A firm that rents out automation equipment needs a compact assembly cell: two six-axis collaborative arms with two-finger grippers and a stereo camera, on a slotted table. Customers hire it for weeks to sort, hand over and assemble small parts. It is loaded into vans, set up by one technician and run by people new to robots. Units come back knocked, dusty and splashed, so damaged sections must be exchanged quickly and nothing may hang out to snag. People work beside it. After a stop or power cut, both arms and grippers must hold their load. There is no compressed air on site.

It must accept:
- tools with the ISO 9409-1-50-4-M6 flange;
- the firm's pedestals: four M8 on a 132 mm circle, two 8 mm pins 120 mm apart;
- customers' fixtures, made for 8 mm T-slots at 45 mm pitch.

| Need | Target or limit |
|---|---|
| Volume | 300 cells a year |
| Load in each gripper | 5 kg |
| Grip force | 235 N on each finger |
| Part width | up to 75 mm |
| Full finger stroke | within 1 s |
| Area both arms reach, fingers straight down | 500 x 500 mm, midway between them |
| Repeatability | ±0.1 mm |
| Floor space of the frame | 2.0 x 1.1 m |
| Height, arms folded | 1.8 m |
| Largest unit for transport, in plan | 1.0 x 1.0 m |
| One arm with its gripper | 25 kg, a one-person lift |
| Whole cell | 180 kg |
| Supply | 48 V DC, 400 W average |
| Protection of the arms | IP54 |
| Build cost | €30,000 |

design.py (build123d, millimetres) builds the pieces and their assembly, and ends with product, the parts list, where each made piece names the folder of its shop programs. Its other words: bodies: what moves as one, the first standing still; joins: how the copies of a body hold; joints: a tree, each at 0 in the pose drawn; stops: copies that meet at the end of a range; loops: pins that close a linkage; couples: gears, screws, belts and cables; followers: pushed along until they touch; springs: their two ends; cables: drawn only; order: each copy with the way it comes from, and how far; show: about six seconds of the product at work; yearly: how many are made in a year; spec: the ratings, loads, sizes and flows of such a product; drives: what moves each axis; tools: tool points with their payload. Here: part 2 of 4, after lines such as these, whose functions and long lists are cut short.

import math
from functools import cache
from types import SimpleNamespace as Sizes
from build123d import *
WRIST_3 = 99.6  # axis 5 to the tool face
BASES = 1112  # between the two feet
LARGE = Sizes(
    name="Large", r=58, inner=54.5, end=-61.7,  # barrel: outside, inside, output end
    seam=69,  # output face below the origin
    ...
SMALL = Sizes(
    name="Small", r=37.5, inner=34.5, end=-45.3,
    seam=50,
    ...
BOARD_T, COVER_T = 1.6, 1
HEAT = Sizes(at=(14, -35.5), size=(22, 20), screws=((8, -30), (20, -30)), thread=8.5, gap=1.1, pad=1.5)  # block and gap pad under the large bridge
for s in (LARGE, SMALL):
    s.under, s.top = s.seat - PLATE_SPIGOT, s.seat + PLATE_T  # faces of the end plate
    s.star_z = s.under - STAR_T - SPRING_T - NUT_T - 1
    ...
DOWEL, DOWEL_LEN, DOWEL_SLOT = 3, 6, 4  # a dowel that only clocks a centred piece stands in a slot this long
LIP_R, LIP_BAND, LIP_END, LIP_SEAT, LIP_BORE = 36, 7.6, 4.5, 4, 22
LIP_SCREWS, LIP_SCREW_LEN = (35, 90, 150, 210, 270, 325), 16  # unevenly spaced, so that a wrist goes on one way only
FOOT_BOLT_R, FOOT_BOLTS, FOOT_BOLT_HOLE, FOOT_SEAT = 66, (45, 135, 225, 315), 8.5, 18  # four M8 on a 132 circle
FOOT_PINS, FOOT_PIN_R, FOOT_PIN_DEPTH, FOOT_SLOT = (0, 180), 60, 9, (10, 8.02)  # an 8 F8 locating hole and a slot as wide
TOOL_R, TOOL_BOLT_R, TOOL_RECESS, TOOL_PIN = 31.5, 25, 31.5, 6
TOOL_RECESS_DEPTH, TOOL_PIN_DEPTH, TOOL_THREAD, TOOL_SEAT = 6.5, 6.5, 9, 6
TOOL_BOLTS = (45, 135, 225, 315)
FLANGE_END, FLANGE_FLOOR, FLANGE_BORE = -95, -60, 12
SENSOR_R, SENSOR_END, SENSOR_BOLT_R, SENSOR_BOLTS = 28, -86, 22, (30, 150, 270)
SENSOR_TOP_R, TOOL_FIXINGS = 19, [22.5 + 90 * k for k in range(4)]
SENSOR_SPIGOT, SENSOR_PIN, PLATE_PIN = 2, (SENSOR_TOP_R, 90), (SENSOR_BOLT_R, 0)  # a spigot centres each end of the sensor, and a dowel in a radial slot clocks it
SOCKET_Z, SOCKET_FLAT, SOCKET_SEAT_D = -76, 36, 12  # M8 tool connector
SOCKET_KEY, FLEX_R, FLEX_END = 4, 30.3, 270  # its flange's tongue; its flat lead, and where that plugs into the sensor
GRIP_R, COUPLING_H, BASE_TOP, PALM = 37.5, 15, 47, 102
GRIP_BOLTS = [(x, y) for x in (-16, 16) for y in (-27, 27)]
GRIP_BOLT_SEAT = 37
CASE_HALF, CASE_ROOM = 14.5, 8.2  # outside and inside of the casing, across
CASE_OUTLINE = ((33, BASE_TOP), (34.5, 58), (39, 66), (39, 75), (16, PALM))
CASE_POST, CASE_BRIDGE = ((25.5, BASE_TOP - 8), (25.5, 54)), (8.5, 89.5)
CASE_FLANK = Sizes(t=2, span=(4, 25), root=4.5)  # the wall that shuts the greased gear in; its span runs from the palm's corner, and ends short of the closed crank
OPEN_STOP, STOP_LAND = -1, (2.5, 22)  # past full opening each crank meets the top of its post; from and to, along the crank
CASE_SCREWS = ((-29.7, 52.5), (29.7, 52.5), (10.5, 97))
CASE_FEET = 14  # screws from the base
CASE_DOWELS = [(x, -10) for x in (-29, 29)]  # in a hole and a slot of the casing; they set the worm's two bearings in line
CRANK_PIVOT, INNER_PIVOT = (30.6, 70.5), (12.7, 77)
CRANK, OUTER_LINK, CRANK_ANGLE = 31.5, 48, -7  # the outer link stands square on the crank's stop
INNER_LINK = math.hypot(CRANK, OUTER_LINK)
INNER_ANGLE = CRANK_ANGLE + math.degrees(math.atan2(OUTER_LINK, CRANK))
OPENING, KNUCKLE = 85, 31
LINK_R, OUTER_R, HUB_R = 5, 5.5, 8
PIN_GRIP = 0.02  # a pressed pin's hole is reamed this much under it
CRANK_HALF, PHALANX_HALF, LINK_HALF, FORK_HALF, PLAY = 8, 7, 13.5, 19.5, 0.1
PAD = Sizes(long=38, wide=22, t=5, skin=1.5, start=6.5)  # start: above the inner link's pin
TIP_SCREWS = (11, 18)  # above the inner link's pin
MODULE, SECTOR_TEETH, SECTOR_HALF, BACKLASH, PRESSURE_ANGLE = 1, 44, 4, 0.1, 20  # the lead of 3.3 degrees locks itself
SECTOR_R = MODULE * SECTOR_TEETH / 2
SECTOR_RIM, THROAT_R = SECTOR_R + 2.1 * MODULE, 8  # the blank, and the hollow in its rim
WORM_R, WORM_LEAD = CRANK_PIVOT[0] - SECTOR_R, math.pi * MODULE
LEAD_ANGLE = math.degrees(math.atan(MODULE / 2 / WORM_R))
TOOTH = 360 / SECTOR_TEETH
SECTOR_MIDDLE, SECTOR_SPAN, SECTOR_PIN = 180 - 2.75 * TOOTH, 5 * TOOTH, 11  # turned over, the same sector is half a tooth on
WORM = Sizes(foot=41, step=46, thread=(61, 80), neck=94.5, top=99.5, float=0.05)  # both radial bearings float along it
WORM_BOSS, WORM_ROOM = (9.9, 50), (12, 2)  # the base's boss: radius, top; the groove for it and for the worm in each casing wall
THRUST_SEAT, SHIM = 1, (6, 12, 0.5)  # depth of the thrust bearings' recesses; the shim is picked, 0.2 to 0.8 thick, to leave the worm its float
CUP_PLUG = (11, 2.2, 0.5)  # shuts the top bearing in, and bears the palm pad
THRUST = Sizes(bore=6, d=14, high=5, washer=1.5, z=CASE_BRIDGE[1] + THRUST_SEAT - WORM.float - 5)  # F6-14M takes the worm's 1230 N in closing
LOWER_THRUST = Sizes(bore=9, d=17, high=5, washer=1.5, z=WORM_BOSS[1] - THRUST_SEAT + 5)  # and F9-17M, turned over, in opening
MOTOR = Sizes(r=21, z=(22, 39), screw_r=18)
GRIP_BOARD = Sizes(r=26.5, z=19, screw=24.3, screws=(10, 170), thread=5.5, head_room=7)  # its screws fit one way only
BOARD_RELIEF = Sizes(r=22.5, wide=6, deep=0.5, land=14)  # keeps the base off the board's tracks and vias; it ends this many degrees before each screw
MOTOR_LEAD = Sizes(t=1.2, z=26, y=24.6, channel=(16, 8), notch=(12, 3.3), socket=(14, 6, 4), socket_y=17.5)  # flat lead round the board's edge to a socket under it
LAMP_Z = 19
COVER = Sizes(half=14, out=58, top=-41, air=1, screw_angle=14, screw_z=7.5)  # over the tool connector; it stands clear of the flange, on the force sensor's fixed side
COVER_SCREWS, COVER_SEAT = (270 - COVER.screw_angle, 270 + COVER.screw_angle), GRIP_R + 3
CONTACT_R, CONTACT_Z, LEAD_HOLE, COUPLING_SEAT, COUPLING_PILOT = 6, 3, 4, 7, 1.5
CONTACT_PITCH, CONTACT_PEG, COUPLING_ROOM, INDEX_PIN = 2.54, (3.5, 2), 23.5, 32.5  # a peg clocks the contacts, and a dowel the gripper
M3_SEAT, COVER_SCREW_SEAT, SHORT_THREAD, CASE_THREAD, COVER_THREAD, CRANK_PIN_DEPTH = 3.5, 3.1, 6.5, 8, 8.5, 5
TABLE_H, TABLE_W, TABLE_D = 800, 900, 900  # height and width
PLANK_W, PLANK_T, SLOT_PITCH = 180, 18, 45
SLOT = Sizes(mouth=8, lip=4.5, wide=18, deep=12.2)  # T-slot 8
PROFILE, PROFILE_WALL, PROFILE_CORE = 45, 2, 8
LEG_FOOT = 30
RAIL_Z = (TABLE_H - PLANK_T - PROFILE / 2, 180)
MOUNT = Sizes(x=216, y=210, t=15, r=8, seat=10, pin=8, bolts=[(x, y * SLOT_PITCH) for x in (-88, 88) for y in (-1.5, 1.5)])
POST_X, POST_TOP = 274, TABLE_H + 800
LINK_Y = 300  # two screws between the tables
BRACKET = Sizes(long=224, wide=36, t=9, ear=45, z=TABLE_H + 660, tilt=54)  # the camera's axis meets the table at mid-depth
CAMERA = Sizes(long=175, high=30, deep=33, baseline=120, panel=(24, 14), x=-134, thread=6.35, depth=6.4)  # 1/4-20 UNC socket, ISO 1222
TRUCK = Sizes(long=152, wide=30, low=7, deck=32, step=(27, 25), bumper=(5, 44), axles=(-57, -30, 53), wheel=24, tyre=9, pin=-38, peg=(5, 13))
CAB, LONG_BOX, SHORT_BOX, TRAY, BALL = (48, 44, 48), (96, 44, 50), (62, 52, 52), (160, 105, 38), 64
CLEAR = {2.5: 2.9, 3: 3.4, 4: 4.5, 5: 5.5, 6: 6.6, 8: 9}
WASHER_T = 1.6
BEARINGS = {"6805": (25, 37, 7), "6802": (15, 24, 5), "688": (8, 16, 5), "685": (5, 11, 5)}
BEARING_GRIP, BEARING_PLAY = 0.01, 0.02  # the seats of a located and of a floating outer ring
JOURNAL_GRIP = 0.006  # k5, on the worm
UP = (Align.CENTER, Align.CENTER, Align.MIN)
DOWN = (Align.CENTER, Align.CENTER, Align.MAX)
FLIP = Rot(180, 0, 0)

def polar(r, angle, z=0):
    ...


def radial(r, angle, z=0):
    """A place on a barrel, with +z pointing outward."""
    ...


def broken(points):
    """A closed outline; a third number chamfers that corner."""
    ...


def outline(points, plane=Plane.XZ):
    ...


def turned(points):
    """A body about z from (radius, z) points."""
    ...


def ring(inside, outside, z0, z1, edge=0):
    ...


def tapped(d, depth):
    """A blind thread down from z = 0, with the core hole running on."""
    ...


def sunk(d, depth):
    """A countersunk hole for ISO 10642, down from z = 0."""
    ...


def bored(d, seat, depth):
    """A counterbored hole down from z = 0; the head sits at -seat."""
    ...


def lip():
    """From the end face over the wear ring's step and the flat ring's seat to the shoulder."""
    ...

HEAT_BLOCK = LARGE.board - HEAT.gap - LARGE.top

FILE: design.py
# ---- Tool flange, in the coordinates of wrist 3
def flange_body_outline():
    seam, r = -SMALL.seam, SMALL.race_r
    return [(r, seam + LIP_END, 0.5), *[(x, seam + z) for x, z in lip()], (SMALL.r, seam - LIP_BAND / 2), (SMALL.r, FLANGE_END, 1), (TOOL_R + 1, FLANGE_END, 0.5),
            (TOOL_R + 1, FLANGE_FLOOR), (FLANGE_BORE, FLANGE_FLOOR, 0.4), (FLANGE_BORE, seam - LIP_SEAT), (r, seam - LIP_SEAT)]


def socket_flange(wide):
    """Its tongue points at the wrist, and so clocks the connector's keyway."""
    with BuildSketch() as face:
        with Locations((-SOCKET_KEY / 2, 0)):
            SlotCenterToCenter(SOCKET_KEY, wide)
    return face.sketch


def make_flange_body():
    with BuildPart() as body:
        revolve(outline(flange_body_outline()), Axis.Z)
        with Locations(*[radial(LIP_R, a, -SMALL.seam) for a in LIP_SCREWS]):
            add(sunk(3, 10), mode=Mode.SUBTRACT)
        with Locations(*[polar(SENSOR_TOP_R, a, -SMALL.seam - LIP_SEAT) for a in SENSOR_BOLTS]):
            add(sunk(4, 7), mode=Mode.SUBTRACT)
        with Locations(polar(*SENSOR_PIN, FLANGE_FLOOR)):
            Cylinder(DOWEL / 2, DOWEL_LEN / 2, align=UP, mode=Mode.SUBTRACT)
        extrude(radial(SOCKET_FLAT, 90, SOCKET_Z) * socket_flange(SOCKET_SEAT_D), amount=5, dir=Y, mode=Mode.SUBTRACT)
        with Locations(radial(SOCKET_FLAT, 90, SOCKET_Z)):
            Cylinder(4, 6, align=DOWN, mode=Mode.SUBTRACT)
    return body.part


def make_force_sensor():
    mid = (FLANGE_FLOOR + SENSOR_END) / 2 - 4
    upper, top, lower, end = FLANGE_BORE - 0.01, FLANGE_FLOOR + SENSOR_SPIGOT, TOOL_RECESS / 2 - 0.01, SENSOR_END - SENSOR_SPIGOT
    with BuildPart() as cell:
        revolve(outline([(0, FLANGE_FLOOR - 2), (8, FLANGE_FLOOR - 2), (8, top), (upper, top, 0.4), (upper, FLANGE_FLOOR), (SENSOR_R, FLANGE_FLOOR, 0.5), (SENSOR_R, mid - 2), (SENSOR_R - 2, mid - 2), (SENSOR_R - 2, mid - 3),
                         (SENSOR_R, mid - 3), (SENSOR_R, SENSOR_END, 0.5), (lower, SENSOR_END), (lower, end, 0.4), (0, end)]), Axis.Z)
        for (r, angle), z in ((SENSOR_PIN, FLANGE_FLOOR), (PLATE_PIN, SENSOR_END)):
            with BuildSketch(Plane.XY.offset(z)):
                with Locations(polar(r, angle)):
                    SlotOverall(DOWEL_SLOT, DOWEL + 0.02, rotation=angle)
            extrude(amount=DOWEL_LEN / 2 + 0.5, both=True, mode=Mode.SUBTRACT)
        with Locations(radial(SENSOR_R, FLEX_END, SOCKET_Z + 3)):  # keyed socket for the tool connector's lead
            Box(8, 3, 3, mode=Mode.SUBTRACT)
        with Locations(*[polar(SENSOR_TOP_R, a, FLANGE_FLOOR) for a in SENSOR_BOLTS]):
            Hole(2, 8)
        with Locations(*[polar(SENSOR_BOLT_R, -a, SENSOR_END) for a in TOOL_FIXINGS]):
            Cylinder(2, 7, align=UP, mode=Mode.SUBTRACT)
    return cell.part


TOOL_T = WRIST_3 + SENSOR_END
TOOL_BACK = SENSOR_SPIGOT + 0.3 - TOOL_T  # floor of the recess for the sensor's spigot
TOOL_SEAL = (TOOL_R - 0.7, -9.5, -6.8)  # groove: root and flanks


def tool_plate_outline():
    """About the tool face, +z outward."""
    root, a, b = TOOL_SEAL
    return [(0, -TOOL_RECESS_DEPTH), (TOOL_RECESS / 2, -TOOL_RECESS_DEPTH), (TOOL_RECESS / 2, 0, 0.5), (TOOL_R, 0, 0.5), (TOOL_R, b), (root, b), (root, a), (TOOL_R, a), (TOOL_R, -TOOL_T, 0.5),
            (TOOL_RECESS / 2, -TOOL_T, 0.4), (TOOL_RECESS / 2, TOOL_BACK), (0, TOOL_BACK)]


def make_tool_plate():
    with BuildPart() as plate:
        revolve(outline(tool_plate_outline()), Axis.Z)
        with Locations(*[polar(TOOL_BOLT_R, a) for a in TOOL_BOLTS]):
            add(tapped(6, TOOL_THREAD), mode=Mode.SUBTRACT)
        with Locations(polar(TOOL_BOLT_R, 90)):
            Hole(TOOL_PIN / 2, TOOL_PIN_DEPTH)
        with Locations(*[polar(SENSOR_BOLT_R, a) for a in TOOL_FIXINGS]):
            add(bored(4, TOOL_T - TOOL_SEAT, TOOL_T), mode=Mode.SUBTRACT)
        with Locations(polar(*PLATE_PIN, -TOOL_T)):
            Cylinder(DOWEL / 2, DOWEL_LEN / 2, align=UP, mode=Mode.SUBTRACT)
    return plate.part


def make_tool_seal():
    """Drawn free; the flange body squeezes it."""
    root, a, b = TOOL_SEAL
    return ring(root, TOOL_R + 1.25, a + 0.3, b - 0.3, 0.6)


def make_tool_connector():
    """It is pushed in without turning, and sealed in with adhesive."""
    back = TOOL_R + 1 - SOCKET_FLAT
    with BuildPart() as socket:
        revolve(outline([(0, back), (3.97, back, 0.4), (3.97, 1), (4, 1), (4, 7, 0.4), (0, 7)]), Axis.Z)
        extrude(socket_flange(SOCKET_SEAT_D - 0.1), amount=1.5)
    return socket.part


# ---- Gripper
def coupling_outline():
    pilot = TOOL_RECESS / 2 - 0.02
    return [(0, -3), (pilot, -3, 0.5), (pilot, 0), (GRIP_R, 0, 0.5), (GRIP_R, COUPLING_H, 0.3), (GRIP_BOARD.r + 0.48, COUPLING_H), (GRIP_BOARD.r + 0.48, COUPLING_H + COUPLING_PILOT, 0.4), (COUPLING_ROOM, COUPLING_H + COUPLING_PILOT),
            (COUPLING_ROOM, COUPLING_H - 2), (CONTACT_R, COUPLING_H - 2, 0.4), (CONTACT_R, CONTACT_Z), (0, CONTACT_Z)]


def board_screws(z):
    return [polar(GRIP_BOARD.screw, a, z) for a in GRIP_BOARD.screws]


def make_coupling():
    with BuildPart() as disc:
        revolve(outline(coupling_outline()), Axis.Z)
        with Locations(*[polar(TOOL_BOLT_R, a, COUPLING_H + COUPLING_PILOT) for a in TOOL_BOLTS]):
            add(bored(6, COUPLING_H + COUPLING_PILOT - COUPLING_SEAT, COUPLING_H + COUPLING_PILOT), mode=Mode.SUBTRACT)
        with Locations(*[(x, y, COUPLING_H) for x, y in GRIP_BOLTS]):
            Hole(2.5, COUPLING_H)
        with Locations(*board_screws(COUPLING_H)):  # room for their heads
            Cylinder(GRIP_BOARD.head_room / 2, COUPLING_PILOT, align=UP, mode=Mode.SUBTRACT)
        with Locations((INDEX_PIN, 0, COUPLING_H)):
            Hole(DOWEL / 2, DOWEL_LEN / 2)
        with Locations((CONTACT_PEG[0], 0, CONTACT_Z)):
            Hole(CONTACT_PEG[1] / 2 + 0.05, 2.5)
        with Locations(polar(TOOL_BOLT_R, 90)):
            Cylinder(TOOL_PIN / 2 + 0.025, TOOL_PIN_DEPTH, align=UP, mode=Mode.SUBTRACT)
        with Locations(radial(GRIP_R, 270, COVER.screw_z)):
            Cylinder(LEAD_HOLE / 2, GRIP_R - 3, align=DOWN, mode=Mode.SUBTRACT)
        with Locations(*[radial(GRIP_R, a, COVER.screw_z) for a in COVER_SCREWS]):
            add(tapped(3, COVER_THREAD), mode=Mode.SUBTRACT)
    return disc.part


def make_contact_block():
    """Spring contacts that press on the gripper's board."""
    with BuildPart() as block:
        with Locations((0, 0, CONTACT_Z)):
            Cylinder(CONTACT_R - 0.03, COUPLING_H - 2, align=UP)
            with GridLocations(CONTACT_PITCH, CONTACT_PITCH, 2, 2):
                Cylinder(0.5, GRIP_BOARD.z - CONTACT_Z, align=UP)
            with Locations((CONTACT_PEG[0], 0)):
                Cylinder(CONTACT_PEG[1] / 2, 2, align=DOWN)
    return block.part


def make_connector_cover():
    c = COVER
    with BuildPart() as cover:
        extrude(outline([(-30, c.top), (-c.out, c.top, 1.5), (-c.out, 0), (-GRIP_R - 3, COUPLING_H), (-30, COUPLING_H)], Plane.YZ), amount=c.half, both=True)
        extrude(outline([(-c.half, -30), (-c.half, -c.out, 5), (c.half, -c.out, 5), (c.half, -30)], Plane.XY), amount=60, both=True, mode=Mode.INTERSECT)
        Cylinder(GRIP_R, 120, mode=Mode.SUBTRACT)
        Cylinder(SMALL.r + c.air, 60, align=DOWN, mode=Mode.SUBTRACT)
        extrude(outline([(-30, c.top + 6), (-c.out + 1.6, c.top + 6), (-c.out + 1.6, -1), (-GRIP_R - 4.5, 10.5), (-30, 10.5)], Plane.YZ), amount=5.6, both=True, mode=Mode.SUBTRACT)
        with BuildSketch(Plane.XZ.offset(c.out)):  # window over the plug
            with Locations((0, c.top / 2)):
                SlotOverall(29, 8, rotation=90)
        extrude(amount=-3, mode=Mode.SUBTRACT)
        with Locations(*[radial(COVER_SEAT + 16, a, c.screw_z) for a in COVER_SCREWS]):
            add(bored(3, 16, 24), mode=Mode.SUBTRACT)
    return cover.part


def make_tool_plug():
    """An angled M8 plug; its lead leaves along +x."""
    with BuildPart() as plug:
        revolve(outline([(4, 1.5), (5.2, 1.5), (5.2, 14, 1), (0, 14), (0, 7.6), (4, 7.6)]), Axis.Z)
        with Locations(Location((0, 0, 10.5), (0, 90, 0))):
            Cone(3.2, 2.4, 14, align=UP)
    return plug.part


def base_outline():
    board, seat, (boss, top) = GRIP_BOARD.z + BOARD_T, (BEARINGS["688"][1] + BEARING_PLAY) / 2, WORM_BOSS
    recess, hole, ledge = LOWER_THRUST.d / 2 + 0.05, LOWER_THRUST.bore / 2 + 0.5, WORM.step + 0.5
    return [(GRIP_BOARD.r + 0.5, COUPLING_H, 0.4), (GRIP_R, COUPLING_H, 0.3), (GRIP_R, BASE_TOP - 3.5), (GRIP_R - 1, BASE_TOP - 1), (GRIP_R - 3.5, BASE_TOP), (boss, BASE_TOP), (boss, top, 0.4),
            (recess, top, 0.3), (recess, top - THRUST_SEAT), (hole, top - THRUST_SEAT), (hole, ledge), (seat, ledge), (seat, MOTOR.z[1], 0.3), (MOTOR.r + 0.5, MOTOR.z[1]), (MOTOR.r + 0.5, board), (GRIP_BOARD.r + 0.5, board)]


CASE_WALL_Y = (CASE_HALF + CASE_ROOM) / 2
CHANNEL_Y, CHANNEL_TOP = GRIP_BOARD.r - MOTOR_LEAD.channel[1] / 2, MOTOR_LEAD.z + 2


def relief_spans():
    """From and to, in degrees. The board bears on the lands between them and on its rim."""
    (first, second), land = GRIP_BOARD.screws, BOARD_RELIEF.land
    return [(first + land, second - land), (second + land, first + 360 - land)]


def make_gripper_base():
    with BuildPart() as base:
        revolve(outline(base_outline()), Axis.Z)
        with Locations(*[(x, y, BASE_TOP) for x, y in GRIP_BOLTS]):
            add(bored(5, BASE_TOP - GRIP_BOLT_SEAT, BASE_TOP - COUPLING_H), mode=Mode.SUBTRACT)
        with Locations((0, MOTOR.screw_r, BASE_TOP), (0, -MOTOR.screw_r, BASE_TOP)):
            add(bored(3, M3_SEAT, 9), mode=Mode.SUBTRACT)
        with Locations(*[Location((x, y, MOTOR.z[1]), (180, 0, 0)) for x in (-CASE_FEET, CASE_FEET) for y in (-CASE_WALL_Y, CASE_WALL_Y)]):
            add(bored(3, M3_SEAT, 9), mode=Mode.SUBTRACT)
        with Locations(*[Pos(p) * FLIP for p in board_screws(GRIP_BOARD.z + BOARD_T)]):
            add(tapped(2.5, GRIP_BOARD.thread), mode=Mode.SUBTRACT)
        with BuildSketch(Plane.XY.offset(CHANNEL_TOP)):  # for the motor's lead
            with Locations((0, CHANNEL_Y)):
                SlotOverall(*MOTOR_LEAD.channel)
        extrude(amount=COUPLING_H - CHANNEL_TOP, mode=Mode.SUBTRACT)
        with BuildSketch(Plane.XY.offset(GRIP_BOARD.z + BOARD_T)):
            for start, end in relief_spans():
                SlotArc(Edge.make_circle(BOARD_RELIEF.r, start_angle=start, end_angle=end), BOARD_RELIEF.wide)
        extrude(amount=BOARD_RELIEF.deep, mode=Mode.SUBTRACT)
        with Locations((INDEX_PIN, 0, COUPLING_H)):
            Cylinder(DOWEL / 2 + 0.025, DOWEL_LEN / 2 + 0.5, align=UP, mode=Mode.SUBTRACT)
        with Locations(*[(x, y, BASE_TOP) for x, y in CASE_DOWELS]):
            Hole(DOWEL / 2, DOWEL_LEN / 2)
        with Locations(radial(GRIP_R, 270, LAMP_Z)):
            Cylinder(1.5, 11.5, align=DOWN, mode=Mode.SUBTRACT)
    return base.part


def make_status_lamp():
    """A light guide from the diode at the board's edge."""
    inner = GRIP_BOARD.r + 0.7 - GRIP_R
    return turned([(0, inner), (1.47, inner, 0.3), (1.47, 0.4, 0.6), (0, 0.4)])


def make_gripper_board():
    with BuildPart() as board:
        with BuildSketch():
            Circle(GRIP_BOARD.r)
            with Locations(*[Rot(0, 0, a) * Pos(GRIP_BOARD.screw + 2, 0) for a in GRIP_BOARD.screws]):
                SlotCenterToCenter(4, 2.7, mode=Mode.SUBTRACT)
            with Locations((0, GRIP_BOARD.r)):
                RectangleRounded(MOTOR_LEAD.notch[0], 2 * MOTOR_LEAD.notch[1], 1.2, mode=Mode.SUBTRACT)
        extrude(amount=BOARD_T)
    return board.part


def make_gripper_motor():
    pilot = BEARINGS["688"][1] / 2 - 0.01
    with BuildPart() as motor:
        revolve(outline([(0, MOTOR.z[0]), (MOTOR.r, MOTOR.z[0], 1), (MOTOR.r, MOTOR.z[1], 0.5), (pilot, MOTOR.z[1]), (pilot, MOTOR.z[1] + 1.5, 0.3), (2.55, MOTOR.z[1] + 1.5), (2.55, MOTOR.z[0] + 6), (0, MOTOR.z[0] + 6)]), Axis.Z)
        with Locations((0, MOTOR.screw_r, MOTOR.z[1]), (0, -MOTOR.screw_r, MOTOR.z[1])):
            Hole(1.5, 6.5)
    return motor.part


def make_gripper_motor_shaft():
    with BuildPart() as shaft:
        revolve(outline([(0, MOTOR.z[0] + 6.1), (2.48, MOTOR.z[0] + 6.1), (2.48, WORM.foot + 9, 0.4), (0, WORM.foot + 9)]), Axis.Z)
        with Locations(Location((0, 0, WORM.foot + DOG.deep / 2), (0, 90, 0))):
            Cylinder(DOG.d / 2 - 0.02, DOG.long)
    return shaft.part


WORM_TIP, WORM_ROOT = WORM_R + MODULE, WORM_R - 1.25 * MODULE
WORM_SOCKET, FLANK_SLOPE = 11, math.tan(math.radians(PRESSURE_ANGLE))
DOG = Sizes(d=2, long=7.6, deep=3.2)  # the motor shaft's cross pin and its slot in the worm
WORM_GROOVE = WORM_LEAD / 2 - 2 * 1.25 * MODULE * FLANK_SLOPE  # width at the root


def worm_journals():
    """Diameter, from and to."""
    seats = ((BEARINGS["688"][0], WORM.foot, WORM.step), (LOWER_THRUST.bore, WORM.step, LOWER_THRUST.z), (THRUST.bore, THRUST.z - SHIM[2], WORM.neck), (BEARINGS["685"][0], WORM.neck, WORM.top))
    return [(bore + JOURNAL_GRIP, low, high) for bore, low, high in seats]


def worm_outline():
    (low, high), neck = WORM.thread, WORM_ROOT - 0.15
    (lower, foot, _), (under, _, collar), (over, shoulder, _), (upper, _, top) = ((d / 2, *span) for d, *span in worm_journals())
    return [(2.5, foot, 0.3), (lower, foot, 0.3), (lower, WORM.step), (under, WORM.step, 0.2), (under, collar), (neck, collar), (neck, low), (WORM_TIP, low), (WORM_TIP, high), (neck, high), (neck, shoulder),
            (over, shoulder), (over, WORM.neck, 0.2), (upper, WORM.neck), (upper, top, 0.3), (0, top), (0, foot + WORM_SOCKET), (2.5, foot + WORM_SOCKET)]


def make_worm():
    """Single start, right hand; a groove lies on +x level with the crank pivots."""
    wide = WORM_GROOVE / 2 + (WORM_TIP + 0.3 - WORM_ROOT) * FLANK_SLOPE
    section = outline([(WORM_ROOT, -WORM_GROOVE / 2), (WORM_TIP + 0.3, -wide), (WORM_TIP + 0.3, wide), (WORM_ROOT, WORM_GROOVE / 2)])
    with BuildPart() as turn:
        sweep(section, Helix(WORM_LEAD, WORM_LEAD, WORM_R), is_frenet=True)
    with BuildPart() as worm:
        revolve(Rot(0, 0, 100) * outline(worm_outline()), Axis.Z)
        for k in range(-4, 4):
            add(Pos(0, 0, CRANK_PIVOT[1] + k * WORM_LEAD) * turn.part, mode=Mode.SUBTRACT)
        with Locations((0, 0, WORM.foot)):
            Box(2 * WORM_TIP, DOG.d, DOG.deep, align=UP, mode=Mode.SUBTRACT)
    return worm.part


def make_thrust_shaft_washer(t):
    """With the caged balls."""
    track, rim = (t.bore + t.d) / 4, t.d / 2 - 0.1
    return turned([(t.bore / 2, 0), (rim, 0), (rim, t.washer), (track + 1, t.washer), (track + 1, t.high - t.washer), (track - 1, t.high - t.washer), (track - 1, t.washer), (t.bore / 2, t.washer)])


def make_thrust_housing_washer(t):
    return ring(t.bore / 2 + 0.1, t.d / 2, t.high - t.washer, t.high)


def make_cup_plug():
    """Its closed side lies flush with the palm."""
    d, high, t = CUP_PLUG
    r = d / 2 + 0.04
    return turned([(0, 0), (r, 0, 0.3), (r, -high), (r - t, -high), (r - t, -t), (0, -t)])


def make_worm_shim():
    bore, outside, thick = SHIM
    return ring(bore / 2 + 0.04, outside / 2, 0, thick)


def sector_outline():
    """The blank: x is the middle of a tooth, and the sector's middle lies a quarter tooth further on."""
    middle, tip = TOOTH / 4, SECTOR_RIM
    with BuildSketch() as blank:
        with BuildLine(Plane.XY.rotated((0, 0, middle))):
            a, b = polar(tip, -SECTOR_SPAN)[:2], polar(tip, SECTOR_SPAN)[:2]
            ThreePointArc(a, (tip, 0), b)
            Polyline(b, (0, 6.5), (-SECTOR_PIN, 3.5))
            ThreePointArc((-SECTOR_PIN, 3.5), (-SECTOR_PIN - 3.5, 0), (-SECTOR_PIN, -3.5))
            Polyline((-SECTOR_PIN, -3.5), (0, -6.5), a)
        make_face()
    return blank.sketch


def throat(z):
    """The teeth wrap the worm: how far they stand out at z beside the middle."""
    return WORM_R - math.sqrt(WORM_R**2 - z**2)


def tooth_gap(z):
    shift, base = throat(z), SECTOR_R * math.cos(math.radians(PRESSURE_ANGLE))
    involute = lambda r: math.degrees(math.tan(math.acos(base / r)) - math.acos(base / r))
    half = lambda r: TOOTH / 4 + math.degrees((BACKLASH / 2 - shift * FLANK_SLOPE) / SECTOR_R) + involute(r) - involute(SECTOR_R)
    root, tip = SECTOR_R + shift - 1.25 * MODULE, SECTOR_R + shift + 1.2 * MODULE
    twist = math.degrees(z * math.tan(math.radians(LEAD_ANGLE)) / SECTOR_R)
    with BuildSketch(Plane.XY.offset(z).rotated((0, 0, twist))) as gap:
        with BuildLine():
            left, right = ([polar(r, side * half(r))[:2] for r in (root, (root + tip) / 2, tip)] for side in (1, -1))
            ThreePointArc(*left)
            Line(left[2], right[2])
            ThreePointArc(*right)
            Line(right[0], left[0])
        make_face()
    return gap.sketch.face()


def make_sector():
    with BuildPart() as gap:
        loft([tooth_gap(k * 0.35 * SECTOR_HALF) for k in range(-3, 4)])
    with BuildPart() as sector:
        extrude(sector_outline(), amount=SECTOR_HALF, both=True)
        Torus(SECTOR_R + MODULE + THROAT_R, THROAT_R, rotation=(0, 0, 180), mode=Mode.SUBTRACT)
        add([Rot(0, 0, (k + 0.5) * TOOTH) * gap.part for k in range(-5, 6)], mode=Mode.SUBTRACT)
        Hole(5.05 / 2)
        with Locations(polar(SECTOR_PIN, 180 + TOOTH / 4)):
            Hole((3 - PIN_GRIP) / 2)
    return sector.part


def case_outline():
    with BuildSketch() as side:
        add(outline([*CASE_OUTLINE, *[(-x, z) for x, z in CASE_OUTLINE[::-1]]], Plane.XY))
        fillet(side.vertices().filter_by(lambda v: v.Y > BASE_TOP + 1), 6)
    return side.sketch


def case_pocket():
    """The room for worm, sectors and cranks: all but the two posts, whose tops stop the cranks, and the bridge under the palm with its two flanks."""
    stop = [tuple((Pos(*CRANK_PIVOT) * Rot(0, 0, CRANK_ANGLE + OPEN_STOP) * Pos(x, -HUB_R)).position)[:2] for x in STOP_LAND]
    (hip, palm), (start, end) = (Vector(p) for p in CASE_OUTLINE[-2:]), CASE_FLANK.span
    slope = Plane(palm, x_dir=hip - palm, z_dir=Z)
    flank = [tuple(slope.from_local_coords(p))[:2] for p in ((end, 2 * HUB_R), (end, -CASE_FLANK.t), (start, -CASE_FLANK.t))]
    half = [*CASE_POST, *stop, *flank, CASE_BRIDGE]
    with BuildSketch() as pocket:
        add(outline([*half, *[(-x, z) for x, z in half[::-1]]], Plane.XY))
        fillet(pocket.vertices().group_by(Axis.Y)[-1], CASE_FLANK.root)
    return pocket.sketch


def case_pins(face):
    """Both crank pins and both stub pins of a casing wall, from its outer or inner face."""
    return [(side * x, z, face) for x, z in (CRANK_PIVOT, INNER_PIVOT) for side in (1, -1)]


def worm_groove(face):
    with BuildSketch(Plane.XY.offset(face)) as groove:
        with Locations((0, (BASE_TOP + WORM.thread[1]) / 2)):
            SlotCenterToCenter(WORM.thread[1] - BASE_TOP, WORM_ROOM[0], rotation=90)
    return groove.sketch


def make_casing():
    """Lies with its open side up: x and y are the gripper's x and z."""
    with BuildPart() as case:
        extrude(Pos(0, 0, -CASE_HALF) * case_outline(), amount=CASE_HALF + CASE_ROOM, dir=(0, 0, 1))
        extrude(Pos(0, 0, -CASE_ROOM) * case_pocket(), amount=2 * CASE_HALF, dir=(0, 0, 1), mode=Mode.SUBTRACT)
        with Locations(*case_pins(-CASE_ROOM)[:2]):
            Hole((5 - PIN_GRIP) / 2, CRANK_PIN_DEPTH)
        with Locations(*case_pins(-CASE_ROOM)[2:]):
            Hole((4 - PIN_GRIP) / 2)
        with Locations(*[(x, y, CASE_ROOM) for x, y in CASE_SCREWS]):
            add(tapped(3, CASE_THREAD), mode=Mode.SUBTRACT)
        extrude(worm_groove(-CASE_ROOM), amount=-WORM_ROOM[1], mode=Mode.SUBTRACT)
        with Locations(Location((0, WORM.neck - 0.5, 0), (90, 0, 0))):  # the top bearing goes in from the palm, and floats
            Cylinder((BEARINGS["685"][1] + BEARING_PLAY) / 2, 10, align=DOWN, mode=Mode.SUBTRACT)
        with Locations(Location((0, CASE_BRIDGE[1] + THRUST_SEAT, 0), (90, 0, 0))):  # a ledge bears the thrust washer, which is free to centre itself
            Cylinder(THRUST.d / 2 + 0.05, THRUST_SEAT + 1, align=UP, mode=Mode.SUBTRACT)
            Cylinder(THRUST.bore / 2 + 0.25, 10, align=DOWN, mode=Mode.SUBTRACT)
        with Locations(*[Location((x, BASE_TOP, -CASE_WALL_Y), (90, 0, 0)) for x in (-CASE_FEET, CASE_FEET)]):
            add(tapped(3, SHORT_THREAD), mode=Mode.SUBTRACT)
        with BuildSketch(Plane.XZ.offset(-BASE_TOP)):
            with Locations(CASE_DOWELS[0]):
                Circle(DOWEL / 2 + 0.025)
            with Locations(CASE_DOWELS[1]):
                SlotOverall(DOWEL_SLOT, DOWEL + 0.05)
        extrude(amount=-DOWEL_LEN / 2 - 0.5, mode=Mode.SUBTRACT)
    return case.part


def make_casing_cover():
    with BuildPart() as cover:
        extrude(Pos(0, 0, CASE_ROOM) * case_outline(), amount=CASE_HALF - CASE_ROOM, dir=(0, 0, 1))
        extrude(worm_groove(CASE_ROOM), amount=WORM_ROOM[1], mode=Mode.SUBTRACT)
        with Locations(*case_pins(CASE_ROOM)[:2]):
            Cylinder(2.525, CRANK_PIN_DEPTH, align=UP, mode=Mode.SUBTRACT)
        with Locations(*case_pins(CASE_HALF)[2:]):
            Hole((4 - PIN_GRIP) / 2)
        with Locations(*[(x, y, CASE_HALF) for x, y in CASE_SCREWS]):
            add(bored(3, COVER_SCREW_SEAT, 7), mode=Mode.SUBTRACT)
        with Locations(*[Location((x, BASE_TOP, CASE_WALL_Y), (90, 0, 0)) for x in (-CASE_FEET, CASE_FEET)]):
            add(tapped(3, SHORT_THREAD), mode=Mode.SUBTRACT)
    return cover.part


PALM_PAD = (26, 22, 2)


def make_palm_pad():
    with BuildPart() as pad:
        with BuildSketch():
            RectangleRounded(*PALM_PAD[:2], 2)
        extrude(amount=PALM_PAD[2])
    return pad.part


SPRING = Sizes(r=2.8, wire=1, half=4.15, leg=9.5, offset=3.6, hole=6, hole_d=1.2)  # torsion spring at the knuckle
DRIVE_PIN = polar(SECTOR_PIN, SECTOR_MIDDLE - 180 - CRANK_ANGLE)
SPRING_SLOT, FORK_DEPTH = CRANK - 4.5, 10

INNER_NECK, GUARD_HOLES = (34, 43), Sizes(x=(20, 29), d=2, deep=3)  # where the inner link narrows; two holes in each flank take a finger guard
SECTOR_FORK, SPRING_FORK = Sizes(root=17, way=-1, half=SECTOR_HALF + PLAY, corner=3.2), Sizes(root=SPRING_SLOT, way=1, half=SPRING.half + 0.4, corner=2.2)
OUTER_FORK, INNER_FORK = (Sizes(root=long - FORK_DEPTH, way=1, half=PHALANX_HALF + PLAY, corner=2.2) for long in (OUTER_LINK, INNER_LINK))
WIDE_FORK = Sizes(root=30, way=-1, half=CASE_HALF + PLAY, corner=3.2)


def crank_outline():
    """x runs from the pivot to the knuckle; the flat on top at the knuckle is the outer link's stop."""
    nose = LINK_R - 0.5
    with BuildSketch() as side:
        with BuildLine():
            ThreePointArc((0, HUB_R), (-HUB_R, 0), (0, -HUB_R))
            Polyline((0, -HUB_R), (13, -HUB_R), (22, -nose), (CRANK, -nose))
            ThreePointArc((CRANK, -nose), (CRANK + nose, 0), (CRANK, nose))
            Polyline((CRANK, nose), (CRANK - 2, LINK_R), (16, LINK_R), (3, HUB_R), (0, HUB_R))
        make_face()
    return side.sketch


def fork(f):
    """The gap of a fork, seen along y."""
    with BuildSketch(Plane.XZ) as gap:
        with Locations((f.root + 25 * f.way, 0)):
            RectangleRounded(50, 2 * f.half, f.corner)
    with BuildPart() as slot:
        extrude(gap.sketch, amount=20, both=True)
    return slot.part


def make_crank():
    with BuildPart() as crank:
        extrude(crank_outline(), amount=CRANK_HALF, both=True)
        add(fork(SECTOR_FORK), mode=Mode.SUBTRACT)
        add(fork(SPRING_FORK), mode=Mode.SUBTRACT)
        Hole(5.05 / 2)
        with Locations(DRIVE_PIN):
            Hole((3 - PIN_GRIP) / 2)
        with Locations((CRANK, 0)):
            Hole(4.05 / 2)
        with Locations(Location((SPRING_SLOT + 2, -SPRING.r, SPRING.offset), (0, 90, 0))):
            Cylinder(SPRING.hole_d / 2, SPRING.hole + 2, align=DOWN, mode=Mode.SUBTRACT)
    return crank.part


def bar(long, r):
    with BuildSketch() as side:
        with Locations((long / 2, 0)):
            SlotCenterToCenter(long, 2 * r)
    return side.sketch


def make_outer_link():
    with BuildPart() as link:
        extrude(bar(OUTER_LINK, OUTER_R), amount=LINK_HALF, both=True)
        with Locations((LINK_R, 0)):  # the floor of this fork meets the crank's stop
            Box(20, 20, 2 * (CRANK_HALF + PLAY), align=(Align.MAX, Align.CENTER, Align.CENTER), mode=Mode.SUBTRACT)
        add(fork(OUTER_FORK), mode=Mode.SUBTRACT)
        with Locations((0, 0), (OUTER_LINK, 0)):
            Hole((4 - PIN_GRIP) / 2)
        with Locations(Location((LINK_R, -SPRING.r, -SPRING.offset), (0, 90, 0))):
            Cylinder(SPRING.hole_d / 2, SPRING.hole, align=UP, mode=Mode.SUBTRACT)
    return link.part


def make_knuckle_spring():
    """In the outer link's coordinates."""
    s = SPRING
    with BuildPart() as spring:
        add(ring(s.r - s.wire / 2 - 0.02, s.r + s.wire / 2 + 0.02, -s.half, s.half))  # the coils
        with Locations(Location((0, -s.r, -s.offset), (0, 90, 0)), Location((-s.r, 0, s.offset), (-90, 0, 0))):
            Cylinder(s.wire / 2, s.leg, align=UP)
    return spring.part


def inner_link_plan():
    wide, narrow = INNER_NECK
    half = [(-10, FORK_HALF), (wide, FORK_HALF), (narrow, LINK_HALF), (INNER_LINK + 10, LINK_HALF)]
    with BuildSketch(Plane.XZ) as plan:
        add(outline([*half, *[(x, -z) for x, z in half[::-1]]], Plane.XY))
        fillet(plan.vertices().filter_by(lambda v: 0 < v.X < INNER_LINK), 6)
    return plan.sketch


def guard_holes():
    return [Rot(turn, 0, 0) * Pos(x, 0, FORK_HALF) for turn in (0, 180) for x in GUARD_HOLES.x]


def make_inner_link():
    with BuildPart() as link:
        extrude(bar(INNER_LINK, LINK_R), amount=FORK_HALF, both=True)
        extrude(inner_link_plan(), amount=10, both=True, mode=Mode.INTERSECT)
        add(fork(WIDE_FORK), mode=Mode.SUBTRACT)
        add(fork(INNER_FORK), mode=Mode.SUBTRACT)
        Hole(4.05 / 2)
        with Locations((INNER_LINK, 0)):
            Hole((4 - PIN_GRIP) / 2)
        with Locations(*guard_holes()):
            Hole(GUARD_HOLES.d / 2, GUARD_HOLES.deep)
    return link.part


HEEL = (CRANK_PIVOT[0] - INNER_PIVOT[0], CRANK_PIVOT[1] - INNER_PIVOT[1])  # the outer link's pin, from the inner link's
PAD_BACK = OPENING / 2 + PAD.t + PAD.skin - INNER_PIVOT[0] - polar(INNER_LINK, INNER_ANGLE)[0]
TONGUE, BLOCK, BLOCK_SEAT, BLOCK_EDGE = (5, 22), (5.5, 15.4, 16), 3.1, 1


def phalanx_outline():
    """About the inner link's pin: x outward, y to the fingertip."""
    slope = math.degrees(math.atan2(HEEL[1], HEEL[0]))
    on = lambda centre, angle: (centre[0] + polar(LINK_R, angle)[0], centre[1] + polar(LINK_R, angle)[1])
    back, toe = PAD_BACK + TONGUE[0], on((0, 0), math.degrees(math.acos(PAD_BACK / LINK_R)))
    with BuildSketch() as side:
        with BuildLine():
            ThreePointArc(toe, on((0, 0), 180), on((0, 0), slope - 90))
            Line(on((0, 0), slope - 90), on(HEEL, slope - 90))
            ThreePointArc(on(HEEL, slope - 90), on(HEEL, 0), on(HEEL, 58))
            Polyline(on(HEEL, 58), (back, PAD.start - 1), (back, TONGUE[1]), (PAD_BACK, TONGUE[1]), (PAD_BACK, toe[1]))
        make_face()
        fillet(side.vertices().filter_by(lambda v: toe[1] - 0.01 < v.Y < PAD.start), 2.2)
    return side.sketch


def make_phalanx():
    with BuildPart() as tip:
        extrude(phalanx_outline(), amount=PHALANX_HALF, both=True)
        with Locations((0, 0), HEEL):
            Hole(4.05 / 2)
        with Locations(*[Location((PAD_BACK + TONGUE[0], y, 0), (0, 90, 0)) for y in TIP_SCREWS]):
            Cylinder(CLEAR[3] / 2, TONGUE[0], align=DOWN, mode=Mode.SUBTRACT)
    return tip.part


def pad_outline():
    """x runs from the pad's root to its tip."""
    with BuildSketch() as face:
        with Locations((PAD.long / 2, 0)):
            RectangleRounded(PAD.long, PAD.wide, 3)
    return face.sketch


def make_fingertip():
    with BuildPart() as tip:
        extrude(pad_outline(), amount=-PAD.t)
        with Locations(*[(y - PAD.start, 0) for y in TIP_SCREWS]):
            Hole(1.5)
    return tip.part


def make_finger_pad():
    with BuildPart() as pad:
        extrude(pad_outline(), amount=PAD.skin)
    return pad.part


def block_outline():
    with BuildSketch() as face:
        with Locations((BLOCK[1] / 2 + 0.3, 0)):
            RectangleRounded(*BLOCK[1:], 3)
    return face.sketch


def make_tip_block():
    with BuildPart() as block:
        extrude(block_outline(), amount=BLOCK[0])
        chamfer(block.edges().group_by(Axis.Z)[-1], BLOCK_EDGE)
        with Locations(*[(y - PAD.start, 0, BLOCK[0]) for y in TIP_SCREWS]):
            add(bored(3, BLOCK_SEAT, BLOCK[0]), mode=Mode.SUBTRACT)
    return block.part


# ---- Table, post and camera
SLOTS = [(k - 1.5) * SLOT_PITCH for k in range(4)]
MOUNT_SCREWS = [((TABLE_W - BASES) / 2 + x, y) for x, y in MOUNT.bolts]  # they pass the plank, into two bearers of the frame
BEARERS = sorted({x for x, _ in MOUNT_SCREWS})
GUSSET = Sizes(leg=50, wide=40, t=7, web=4, hole=33)  # angle bracket at each end of a bearer
PLANK_SCREWS = [(x, side * SLOTS[2]) for side in (-1, 1) for x in (side * (TABLE_W - PROFILE) / 2, *BEARERS)]
PLANK_SEAT, PLANK_SEAT_D = SLOT.deep + 4, 7.6  # the heads lie flush with the slot's floor
PLANKS = [(k - 2) * PLANK_W for k in range(round(TABLE_D / PLANK_W))]


def plank_section():
    """(y, z) of the outline and of the voids; the top is z = 0."""
    half, m, w, top = PLANK_W / 2, SLOT.mouth / 2, SLOT.wide / 2, []
    for y in SLOTS[::-1]:
        top += [(y + m, 0, 0.6), (y + m, -SLOT.lip), (y + w, -SLOT.lip), (y + w, -SLOT.deep, 3), (y - w, -SLOT.deep, 3), (y - w, -SLOT.lip), (y - m, -SLOT.lip), (y - m, 0, 0.6)]
    side = [(half, -PLANK_T, 1), (half, -12), (half - 5, -12), (half - 5, -6), (half, -6), (half, 0, 1)]
    voids = [broken([(y + a, z, 1) for a, z in ((-10.5, -2.5), (-10.5, 2.5 - PLANK_T), (10.5, 2.5 - PLANK_T), (10.5, -2.5))]) for y in (-SLOT_PITCH, 0, SLOT_PITCH)]
    return broken([*side, *top, *[(-p[0], *p[1:]) for p in side[::-1]]]), voids


def make_plank():
    edge, voids = plank_section()
    with BuildPart() as plank:
        extrude(outline(edge, Plane.YZ), amount=TABLE_W / 2, both=True)
        for void in voids:
            extrude(outline(void, Plane.YZ), amount=TABLE_W / 2, both=True, mode=Mode.SUBTRACT)
        with Locations(*[(x, y, 0) for x, y in PLANK_SCREWS]):
            CounterBoreHole(CLEAR[4] / 2, PLANK_SEAT_D / 2, PLANK_SEAT, PLANK_T)
    return plank.part


def make_mounting_plank():
    with BuildPart() as plank:
        add(make_plank())
        with Locations(*MOUNT_SCREWS):
            Hole(CLEAR[8] / 2)
    return plank.part


def profile_section(cells):
    """A closed profile of one or two squares, each with a core on four webs."""
    h, inside, web, core = PROFILE / 2, PROFILE / 2 - PROFILE_WALL, 1.6, PROFILE_CORE
    edge = broken([(-h, h, 1.5), (-h, h - cells * PROFILE, 1.5), (h, h - cells * PROFILE, 1.5), (h, h, 1.5)])
    void = [(core, web - core), (inside, web - inside), (inside, inside - web), (core, core - web)]
    turns = [lambda u, v: (u, v), lambda u, v: (-v, u), lambda u, v: (-u, -v), lambda u, v: (v, -u)]
    return edge, [[(turn(u, v)[0], turn(u, v)[1] - k * PROFILE) for u, v in void] for k in range(cells) for turn in turns]


def profile_bar(cells, long):
    """Along z from 0."""
    edge, voids = profile_section(cells)
    with BuildPart() as length:
        extrude(outline(edge, Plane.XY), amount=long, dir=(0, 0, 1))
        for void in voids:
            extrude(outline(void, Plane.XY), amount=long, dir=(0, 0, 1), mode=Mode.SUBTRACT)
    return length.part


def core_thread(d):
    """From a profile's face: clear through the wall, threaded through the core."""
    wall, end = -PROFILE_WALL - 3, -PROFILE / 2 - PROFILE_CORE
    return turned([(0, 0.1), (CLEAR[d] / 2, 0.1), (CLEAR[d] / 2, wall), (d / 2, wall), (d / 2, end), (0, end)])


LEG = TABLE_H - PLANK_T - LEG_FOOT
LONG_RAIL, CROSS_RAIL, POST_FOOT = TABLE_W - 2 * PROFILE, TABLE_D - 2 * PROFILE, RAIL_Z[1] - PROFILE / 2
FRAME_SEAT, FRAME_SCREW = PROFILE / 2 - PROFILE_CORE + 0.5, 50  # frame screws sit on the core
LEG_HOLES = [(angle, z - LEG_FOOT - drop) for z in RAIL_Z for angle, drop in ((180, 0), (270, PROFILE))]
TOP_SCREWS = [y + side * SLOTS[2] for y in PLANKS for side in (-1, 1)]
POST_RAIL = POST_X - PROFILE
GUSSET_X = [x + side * (PROFILE / 2 + GUSSET.hole) for x, side in zip(BEARERS, (-1, 1))]
GUSSET_THREADS = [radial(PROFILE / 2, 180, LONG_RAIL / 2 + hand * x) for x in GUSSET_X for hand in (-1, 1)]  # inside a long rail, for either table
PLANK_THREADS = [radial(PROFILE / 2, 90, CROSS_RAIL / 2 + y) for y in TOP_SCREWS]
BEARER_THREADS = [*[radial(PROFILE / 2, 90, CROSS_RAIL / 2 + y) for x, y in MOUNT_SCREWS if x == BEARERS[0]], *[radial(PROFILE / 2, 180, z) for z in (GUSSET.hole, CROSS_RAIL - GUSSET.hole)]]
LINK_HEAD, LINK_THREAD = (Pos(0, -PROFILE, 0) * radial(PROFILE / 2, angle, CROSS_RAIL / 2 + y) for angle, y in ((0, LINK_Y), (180, -LINK_Y)))  # inner and outer face


def leg(hand):
    with BuildPart() as post:
        add(profile_bar(1, LEG))
        with Locations(*[radial(PROFILE / 2, hand * angle, z) for angle, z in LEG_HOLES]):
            add(bored(8, FRAME_SEAT, PROFILE), mode=Mode.SUBTRACT)
        with Locations(Rot(180, 0, 0)):
            add(tapped(10, 25), mode=Mode.SUBTRACT)
    return post.part


def make_left_leg():
    return leg(1)


def make_right_leg():
    return leg(-1)


def rail_ends(long, y):
    return Location((0, y, 0), (180, 0, 0)), Pos(0, y, long)


def make_long_rail():
    with BuildPart() as rail:
        add(profile_bar(1, LONG_RAIL))
        with Locations(*rail_ends(LONG_RAIL, 0)):
            add(tapped(8, 22), mode=Mode.SUBTRACT)
        with Locations(*GUSSET_THREADS):
            add(core_thread(8), mode=Mode.SUBTRACT)
    return rail.part


def make_post_rail():
    with BuildPart() as rail:
        add(make_long_rail())
        with Locations(radial(PROFILE / 2, 0, POST_RAIL)):
            add(core_thread(8), mode=Mode.SUBTRACT)
    return rail.part


def make_cross_rail():
    with BuildPart() as rail:
        add(profile_bar(2, CROSS_RAIL))
        with Locations(*rail_ends(CROSS_RAIL, -PROFILE)):
            add(tapped(8, 22), mode=Mode.SUBTRACT)
        with Locations(*PLANK_THREADS):
            add(core_thread(4), mode=Mode.SUBTRACT)
        with Locations(LINK_HEAD):
            add(bored(8, FRAME_SEAT, PROFILE), mode=Mode.SUBTRACT)
        with Locations(LINK_THREAD):
            add(core_thread(8), mode=Mode.SUBTRACT)
    return rail.part


def make_bearer():
    with BuildPart() as rail:
        add(profile_bar(2, CROSS_RAIL))
        with Locations(*PLANK_THREADS):
            add(core_thread(4), mode=Mode.SUBTRACT)
        with Locations(*BEARER_THREADS):
            add(core_thread(8), mode=Mode.SUBTRACT)
    return rail.part


def gusset_screws():
    return [Location((GUSSET.hole, GUSSET.t, 0), (-90, 0, 0)), Location((GUSSET.t, GUSSET.hole, 0), (0, 90, 0))]


def make_angle_bracket():
    """Its legs lie along x and y."""
    g = GUSSET
    with BuildPart() as bracket:
        extrude(outline([(0, 0, 2), (g.leg, 0), (g.leg, g.t), (g.t, g.leg), (0, g.leg)], Plane.XY), amount=g.wide / 2, both=True)
        with Locations((g.t, g.t)):
            Box(g.leg, g.leg, g.wide - 2 * g.web, align=(Align.MIN, Align.MIN, Align.CENTER), mode=Mode.SUBTRACT)
        with Locations(*gusset_screws()):
            Hole(CLEAR[8] / 2, g.t)
    return bracket.part


def make_post():
    with BuildPart() as post:
        add(profile_bar(1, POST_TOP - POST_FOOT))
        with Locations(*[radial(PROFILE / 2, 90, z - POST_FOOT) for z in RAIL_Z]):
            add(bored(8, FRAME_SEAT, PROFILE), mode=Mode.SUBTRACT)
        with Locations(radial(PROFILE / 2, 180, BRACKET.z - POST_FOOT)):
            add(core_thread(6), mode=Mode.SUBTRACT)
    return post.part


def make_post_cap():
    """Four tongues plug the profile's chambers."""
    with BuildPart() as lid:
        with BuildSketch():
            RectangleRounded(PROFILE, PROFILE, 2.6)
        extrude(amount=3)
        for void in profile_section(1)[1]:  # the room that their ribs take
            extrude(outline(void, Plane.XY), amount=6, dir=(0, 0, -1))
    return lid.part


def make_cable_clip():
    """It sticks on with y = 0, and the cable runs along z."""
    with BuildPart() as clip:
        Box(14, 7, 10, align=(Align.CENTER, Align.MIN, Align.CENTER))
        with Locations((0, 3.3)):
            Hole(2.15)
            Box(3, 5, 10, align=(Align.CENTER, Align.MIN, Align.CENTER), mode=Mode.SUBTRACT)
    return clip.part


def make_levelling_foot():
    with BuildPart() as foot:
        revolve(outline([(0, 0), (20, 0), (20, 5), (9, 14), (5, 14), (5, LEG_FOOT - 5), (8.5, LEG_FOOT - 5), (8.5, LEG_FOOT), (5, LEG_FOOT), (5, LEG_FOOT + 22, 0.8), (0, LEG_FOOT + 22)]), Axis.Z)
    return foot.part


def mount_outline():
    with BuildSketch() as plate:
        RectangleRounded(MOUNT.x, MOUNT.y, MOUNT.r)
    return plate.sketch


def make_mounting_plate():
    with BuildPart() as plate:
        extrude(mount_outline(), amount=-MOUNT.t)
        with Locations(*MOUNT.bolts):
            add(bored(8, MOUNT.seat, MOUNT.t), mode=Mode.SUBTRACT)
        with Locations(*[polar(FOOT_BOLT_R, a) for a in FOOT_BOLTS]):
            Hole(4)
        with Locations(*[polar(FOOT_PIN_R, a) for a in FOOT_PINS]):
            Hole(4, MOUNT.pin)
    return plate.part


SHELF = -18  # the shelf's top, below the bracket's screw


def make_camera_bracket():
    """The origin is its screw on the post's side; the shelf runs along -x."""
    b = BRACKET
    with BuildPart() as bracket:
        with BuildSketch(Plane.XZ) as side:
            add(outline([(0, SHELF - b.t), (0, SHELF + b.ear - b.t), (-b.t, SHELF + b.ear - b.t), (-b.t, SHELF), (-b.long, SHELF), (-b.long, SHELF - b.t)], Plane.XY))
            fillet(side.vertices().filter_by(lambda v: abs(v.X + b.t) + abs(v.Y - SHELF) < 0.1), 10)
        extrude(amount=b.wide / 2, both=True)
        fillet(bracket.edges().filter_by(Axis.X).group_by(Axis.Z)[-1], b.wide / 2 - 1)
        with Locations(radial(0, 180)):
            Cylinder(CLEAR[6] / 2, 20, align=UP, mode=Mode.SUBTRACT)
        with Locations((CAMERA.x, 0, SHELF)):
            Hole(CLEAR[6] / 2, b.t)
    return bracket.part


def make_camera():
    c = CAMERA
    with BuildPart() as camera:
        with BuildSketch(Plane.XZ):
            with Locations((0, c.high / 2)):
                SlotOverall(c.long, c.high)
        extrude(amount=c.deep / 2, both=True)
        chamfer(camera.faces().filter_by(Axis.Y).edges(), 1.5)
        (wide, waist), end = c.panel, (c.long - c.high) / 2
        with BuildSketch(Plane.XZ.offset(c.deep / 2)):  # the front panel is sunk, and waisted between the lenses
            with Locations((0, c.high / 2)):
                SlotCenterToCenter(2 * end, wide)
            with Locations((0, (c.high + wide) / 2), (0, (c.high - wide) / 2)):
                Ellipse(c.baseline / 2 - 12, (wide - waist) / 2, mode=Mode.SUBTRACT)
        extrude(amount=-0.6, mode=Mode.SUBTRACT)
        with Locations(*[Location((x, -c.deep / 2, c.high / 2), (90, 0, 0)) for x in (-c.baseline / 2, c.baseline / 2)]):
            Cone(7, 10, 2, align=DOWN, mode=Mode.SUBTRACT)
            with Locations((0, 0, -12.6)):
                Sphere(12, arc_size1=60)
        Cylinder(c.thread / 2, c.depth, align=UP, mode=Mode.SUBTRACT)
    return camera.part


# ---- Workpieces
def make_truck_wheels():
    """Three axles on a spine."""
    t, r, half = TRUCK, TRUCK.wheel / 2, TRUCK.wide / 2 + 0.3
    tyre = [(r, half, 1), (r, half + t.tyre, 1), (6, half + t.tyre), (5, half + t.tyre - 1.5), (0, half + t.tyre - 1.5)]
    axle = turned([(2.5, half), *tyre, *[(p[0], -p[1], *p[2:]) for p in tyre[::-1]], (2.5, -half)])
    with BuildPart() as gear:
        with Locations(*[Location((x, 0, r), (90, 0, 0)) for x in t.axles]):
            add(axle)
        with Locations((t.axles[0], 0, r)):
            Box(t.axles[2] - t.axles[0], 8, 4, align=(Align.MIN, Align.CENTER, Align.CENTER))
    return gear.part


TRUCK_PEGS = ((TRUCK.axles[2], 0, TRUCK.step[1]), (TRUCK.pin, 0, TRUCK.deck))  # for the cab and for the load


def truck_peg():
    """Its rounded nose leads a cab or a load on."""
    r, high = TRUCK.peg
    with BuildPart() as peg:
        with BuildSketch(Plane.XZ):
            with BuildLine():
                Polyline((0, high), (0, 0), (r, 0), (r, high / 3))
                TangentArc((r, high / 3), (0, high), tangent=(0, 1))
            make_face()
        revolve(axis=Axis.Z)
    return peg.part


def peg_socket():
    r, deep = TRUCK.peg[0] + 0.3, TRUCK.peg[1] + 1
    return turned([(0, 0), (r + 1, 0), (r, 1), (r, deep), (0, deep)])


def make_truck_chassis():
    t, half = TRUCK, TRUCK.long / 2
    with BuildPart() as chassis:
        extrude(outline([(-half, t.low), (half, t.low), (half, t.step[1]), t.step, (t.step[0], t.deck), (-half, t.deck)]), amount=t.wide / 2, both=True)
        with Locations((-half, 0, t.low)):
            Box(*t.bumper, t.deck - t.low, align=(Align.MIN, Align.CENTER, Align.MIN))
        with Locations(*TRUCK_PEGS):
            add(truck_peg())
        add(make_truck_wheels(), mode=Mode.SUBTRACT)
    return chassis.part


def make_truck_cab():
    with BuildPart() as cab:
        Box(*CAB, align=UP)
        with Locations((CAB[0] / 2 + 2, 0, -13)):  # the front hangs over the chassis
            Box(5, CAB[1], CAB[2] + 13, align=UP)
        for side in (-1, 1):  # wheel arches
            extrude(outline([(-11, 0), (-6, 6), (6, 6), (11, 0)], Plane.XZ.offset(side * CAB[1] / 2)), amount=(CAB[1] - TRUCK.wide) / 2, dir=(0, side, 0), mode=Mode.SUBTRACT)
        add(peg_socket(), mode=Mode.SUBTRACT)
    return cab.part


def make_truck_box(size):
    with BuildPart() as box:
        Box(*size, align=UP)
        add(peg_socket(), mode=Mode.SUBTRACT)
    return box.part


def make_parts_tray():
    with BuildPart() as tray:
        Box(*TRAY, align=UP)
        with Locations((0, 0, 2)):
            Box(TRAY[0] - 4, TRAY[1] - 4, TRAY[2], align=UP, mode=Mode.SUBTRACT)
    return tray.part


def make_target_ball():
    with BuildPart() as ball:
        with Locations((0, 0, BALL / 2 + 2)):
            Sphere(BALL / 2)
        split(bisect_by=Plane.XY.offset(BALL - 3), keep=Keep.BOTTOM)
        Box(36, 36, 12, align=UP)
    return ball.part


# ---- Standard parts
def make_cap_screw(d, long):
    """ISO 4762, or its inch kin"""
    head, key = {2.5: (4.5, 2), 3: (5.5, 2.5), 4: (7, 3), 5: (8.5, 4), 6: (10, 5), 6.35: (9.5, 4.8), 8: (13, 6)}[d]
    with BuildPart() as screw:
        Cylinder(head / 2, d, align=UP)
        Cylinder(d / 2, long, align=DOWN)
        with BuildSketch(Plane.XY.offset(d)):
            RegularPolygon(key / 2, 6, major_radius=False)
        extrude(amount=-0.55 * d, mode=Mode.SUBTRACT)
    return screw.part


def make_sunk_screw(d, long):
    """ISO 10642"""
    with BuildPart() as screw:
        revolve(outline([(0, 0), (1.12 * d, 0), (d / 2, -0.62 * d), (d / 2, -long), (0, -long)]), Axis.Z)
        with BuildSketch():
            RegularPolygon({3: 1, 4: 1.25}[d], 6, major_radius=False)
        extrude(amount=-0.4 * d, mode=Mode.SUBTRACT)
    return screw.part


def make_washer():
    """ISO 7089 M6"""
    return ring(3.2, 6, 0, WASHER_T)


def make_pin(d, long):
    """ISO 2338"""
    return turned([(0, 0), (d / 2, 0, 0.1 * d), (d / 2, long, 0.1 * d), (0, long)])


def make_bearing_ring(name, outer):
    bore, outside, wide = BEARINGS[name]
    split_r = (bore + 0.32 * (outside - bore)) / 2
    return ring(split_r + 0.05, outside / 2, 0, wide) if outer else ring(bore / 2, split_r, 0, wide)


# ---- Where every copy stands, what moves with it, what holds it and how it goes in
PLACES, BODIES, TOPS = {}, {"cell": []}, {}
JOINS, JOINTS, COUPLES, DRIVES, LOOPS, STOPS, FOLLOWERS, SPRINGS, TOOLS, CABLES, ORDER = ([] for _ in range(11))
X, Y, Z = (1, 0, 0), (0, 1, 0), (0, 0, 1)
BACK, FRONT, BELOW = (-1, 0, 0), (0, -1, 0), (0, 0, -1)


def put(piece, at, body, *joins):
    """Places a copy; joins are pairs of another copy and the kind of join."""
    PLACES.setdefault(piece, []).append(at)
    name = f"{piece}-{len(PLACES[piece])}"
    BODIES.setdefault(body, []).append(name)
    JOINS.extend([name, other, kind] for other, kind in joins)
    return name


def point(at, p=(0, 0, 0)):
    return [round(v, 3) for v in (at * Pos(*p)).position]


def way(at, d):
    return [round(v, 6) for v in ((at * Pos(*d)).position - at.position).normalized()]


def step(names, at, d=Z, travel=30, **more):
    return {"put": [names] if isinstance(names, str) else list(names), "from": way(at, d), "travel": travel, **more}


def screws(piece, places, body, travel=25):
    """Screws that point the same way go in at one step, the others one by one."""
    steps = {}
    for at in places:
        steps.setdefault(tuple(round(v, 3) + 0.0 for v in way(at, Z)), step([], at, Z, travel))["put"].append(put(piece, at, body))
    return list(steps.values())


def hinge(name, on, moves, at, axis=Z, **more):
    JOINTS.append({"name": name, "type": "hinge", "on": on, "moves": moves, "at": point(at), "axis": way(at, axis), **more})


def bearing(name, at, inner_body, shaft, outer_body, seat=None):
    """Without a seat to be pressed into, the outer ring floats."""
    return [put(f"Bearing {name} inner ring", at, inner_body, (shaft, "press")), put(f"Bearing {name} outer ring", at, outer_body, *([(seat, "press")] if seat else []))]


def heat_path(at, body):
    """Block and gap pad on a large end plate."""
    block = put("Heat block", at * Pos(0, 0, LARGE.top), body)
    return [step(block, at, Z, 10), *screws("Sunk screw M4x12", [at * Pos(*p, LARGE.under) * FLIP for p in HEAT.screws], body),
            step(put("Gap pad", at * Pos(0, 0, LARGE.top + HEAT_BLOCK), body, (block, "glue")), at, Z, 10)]
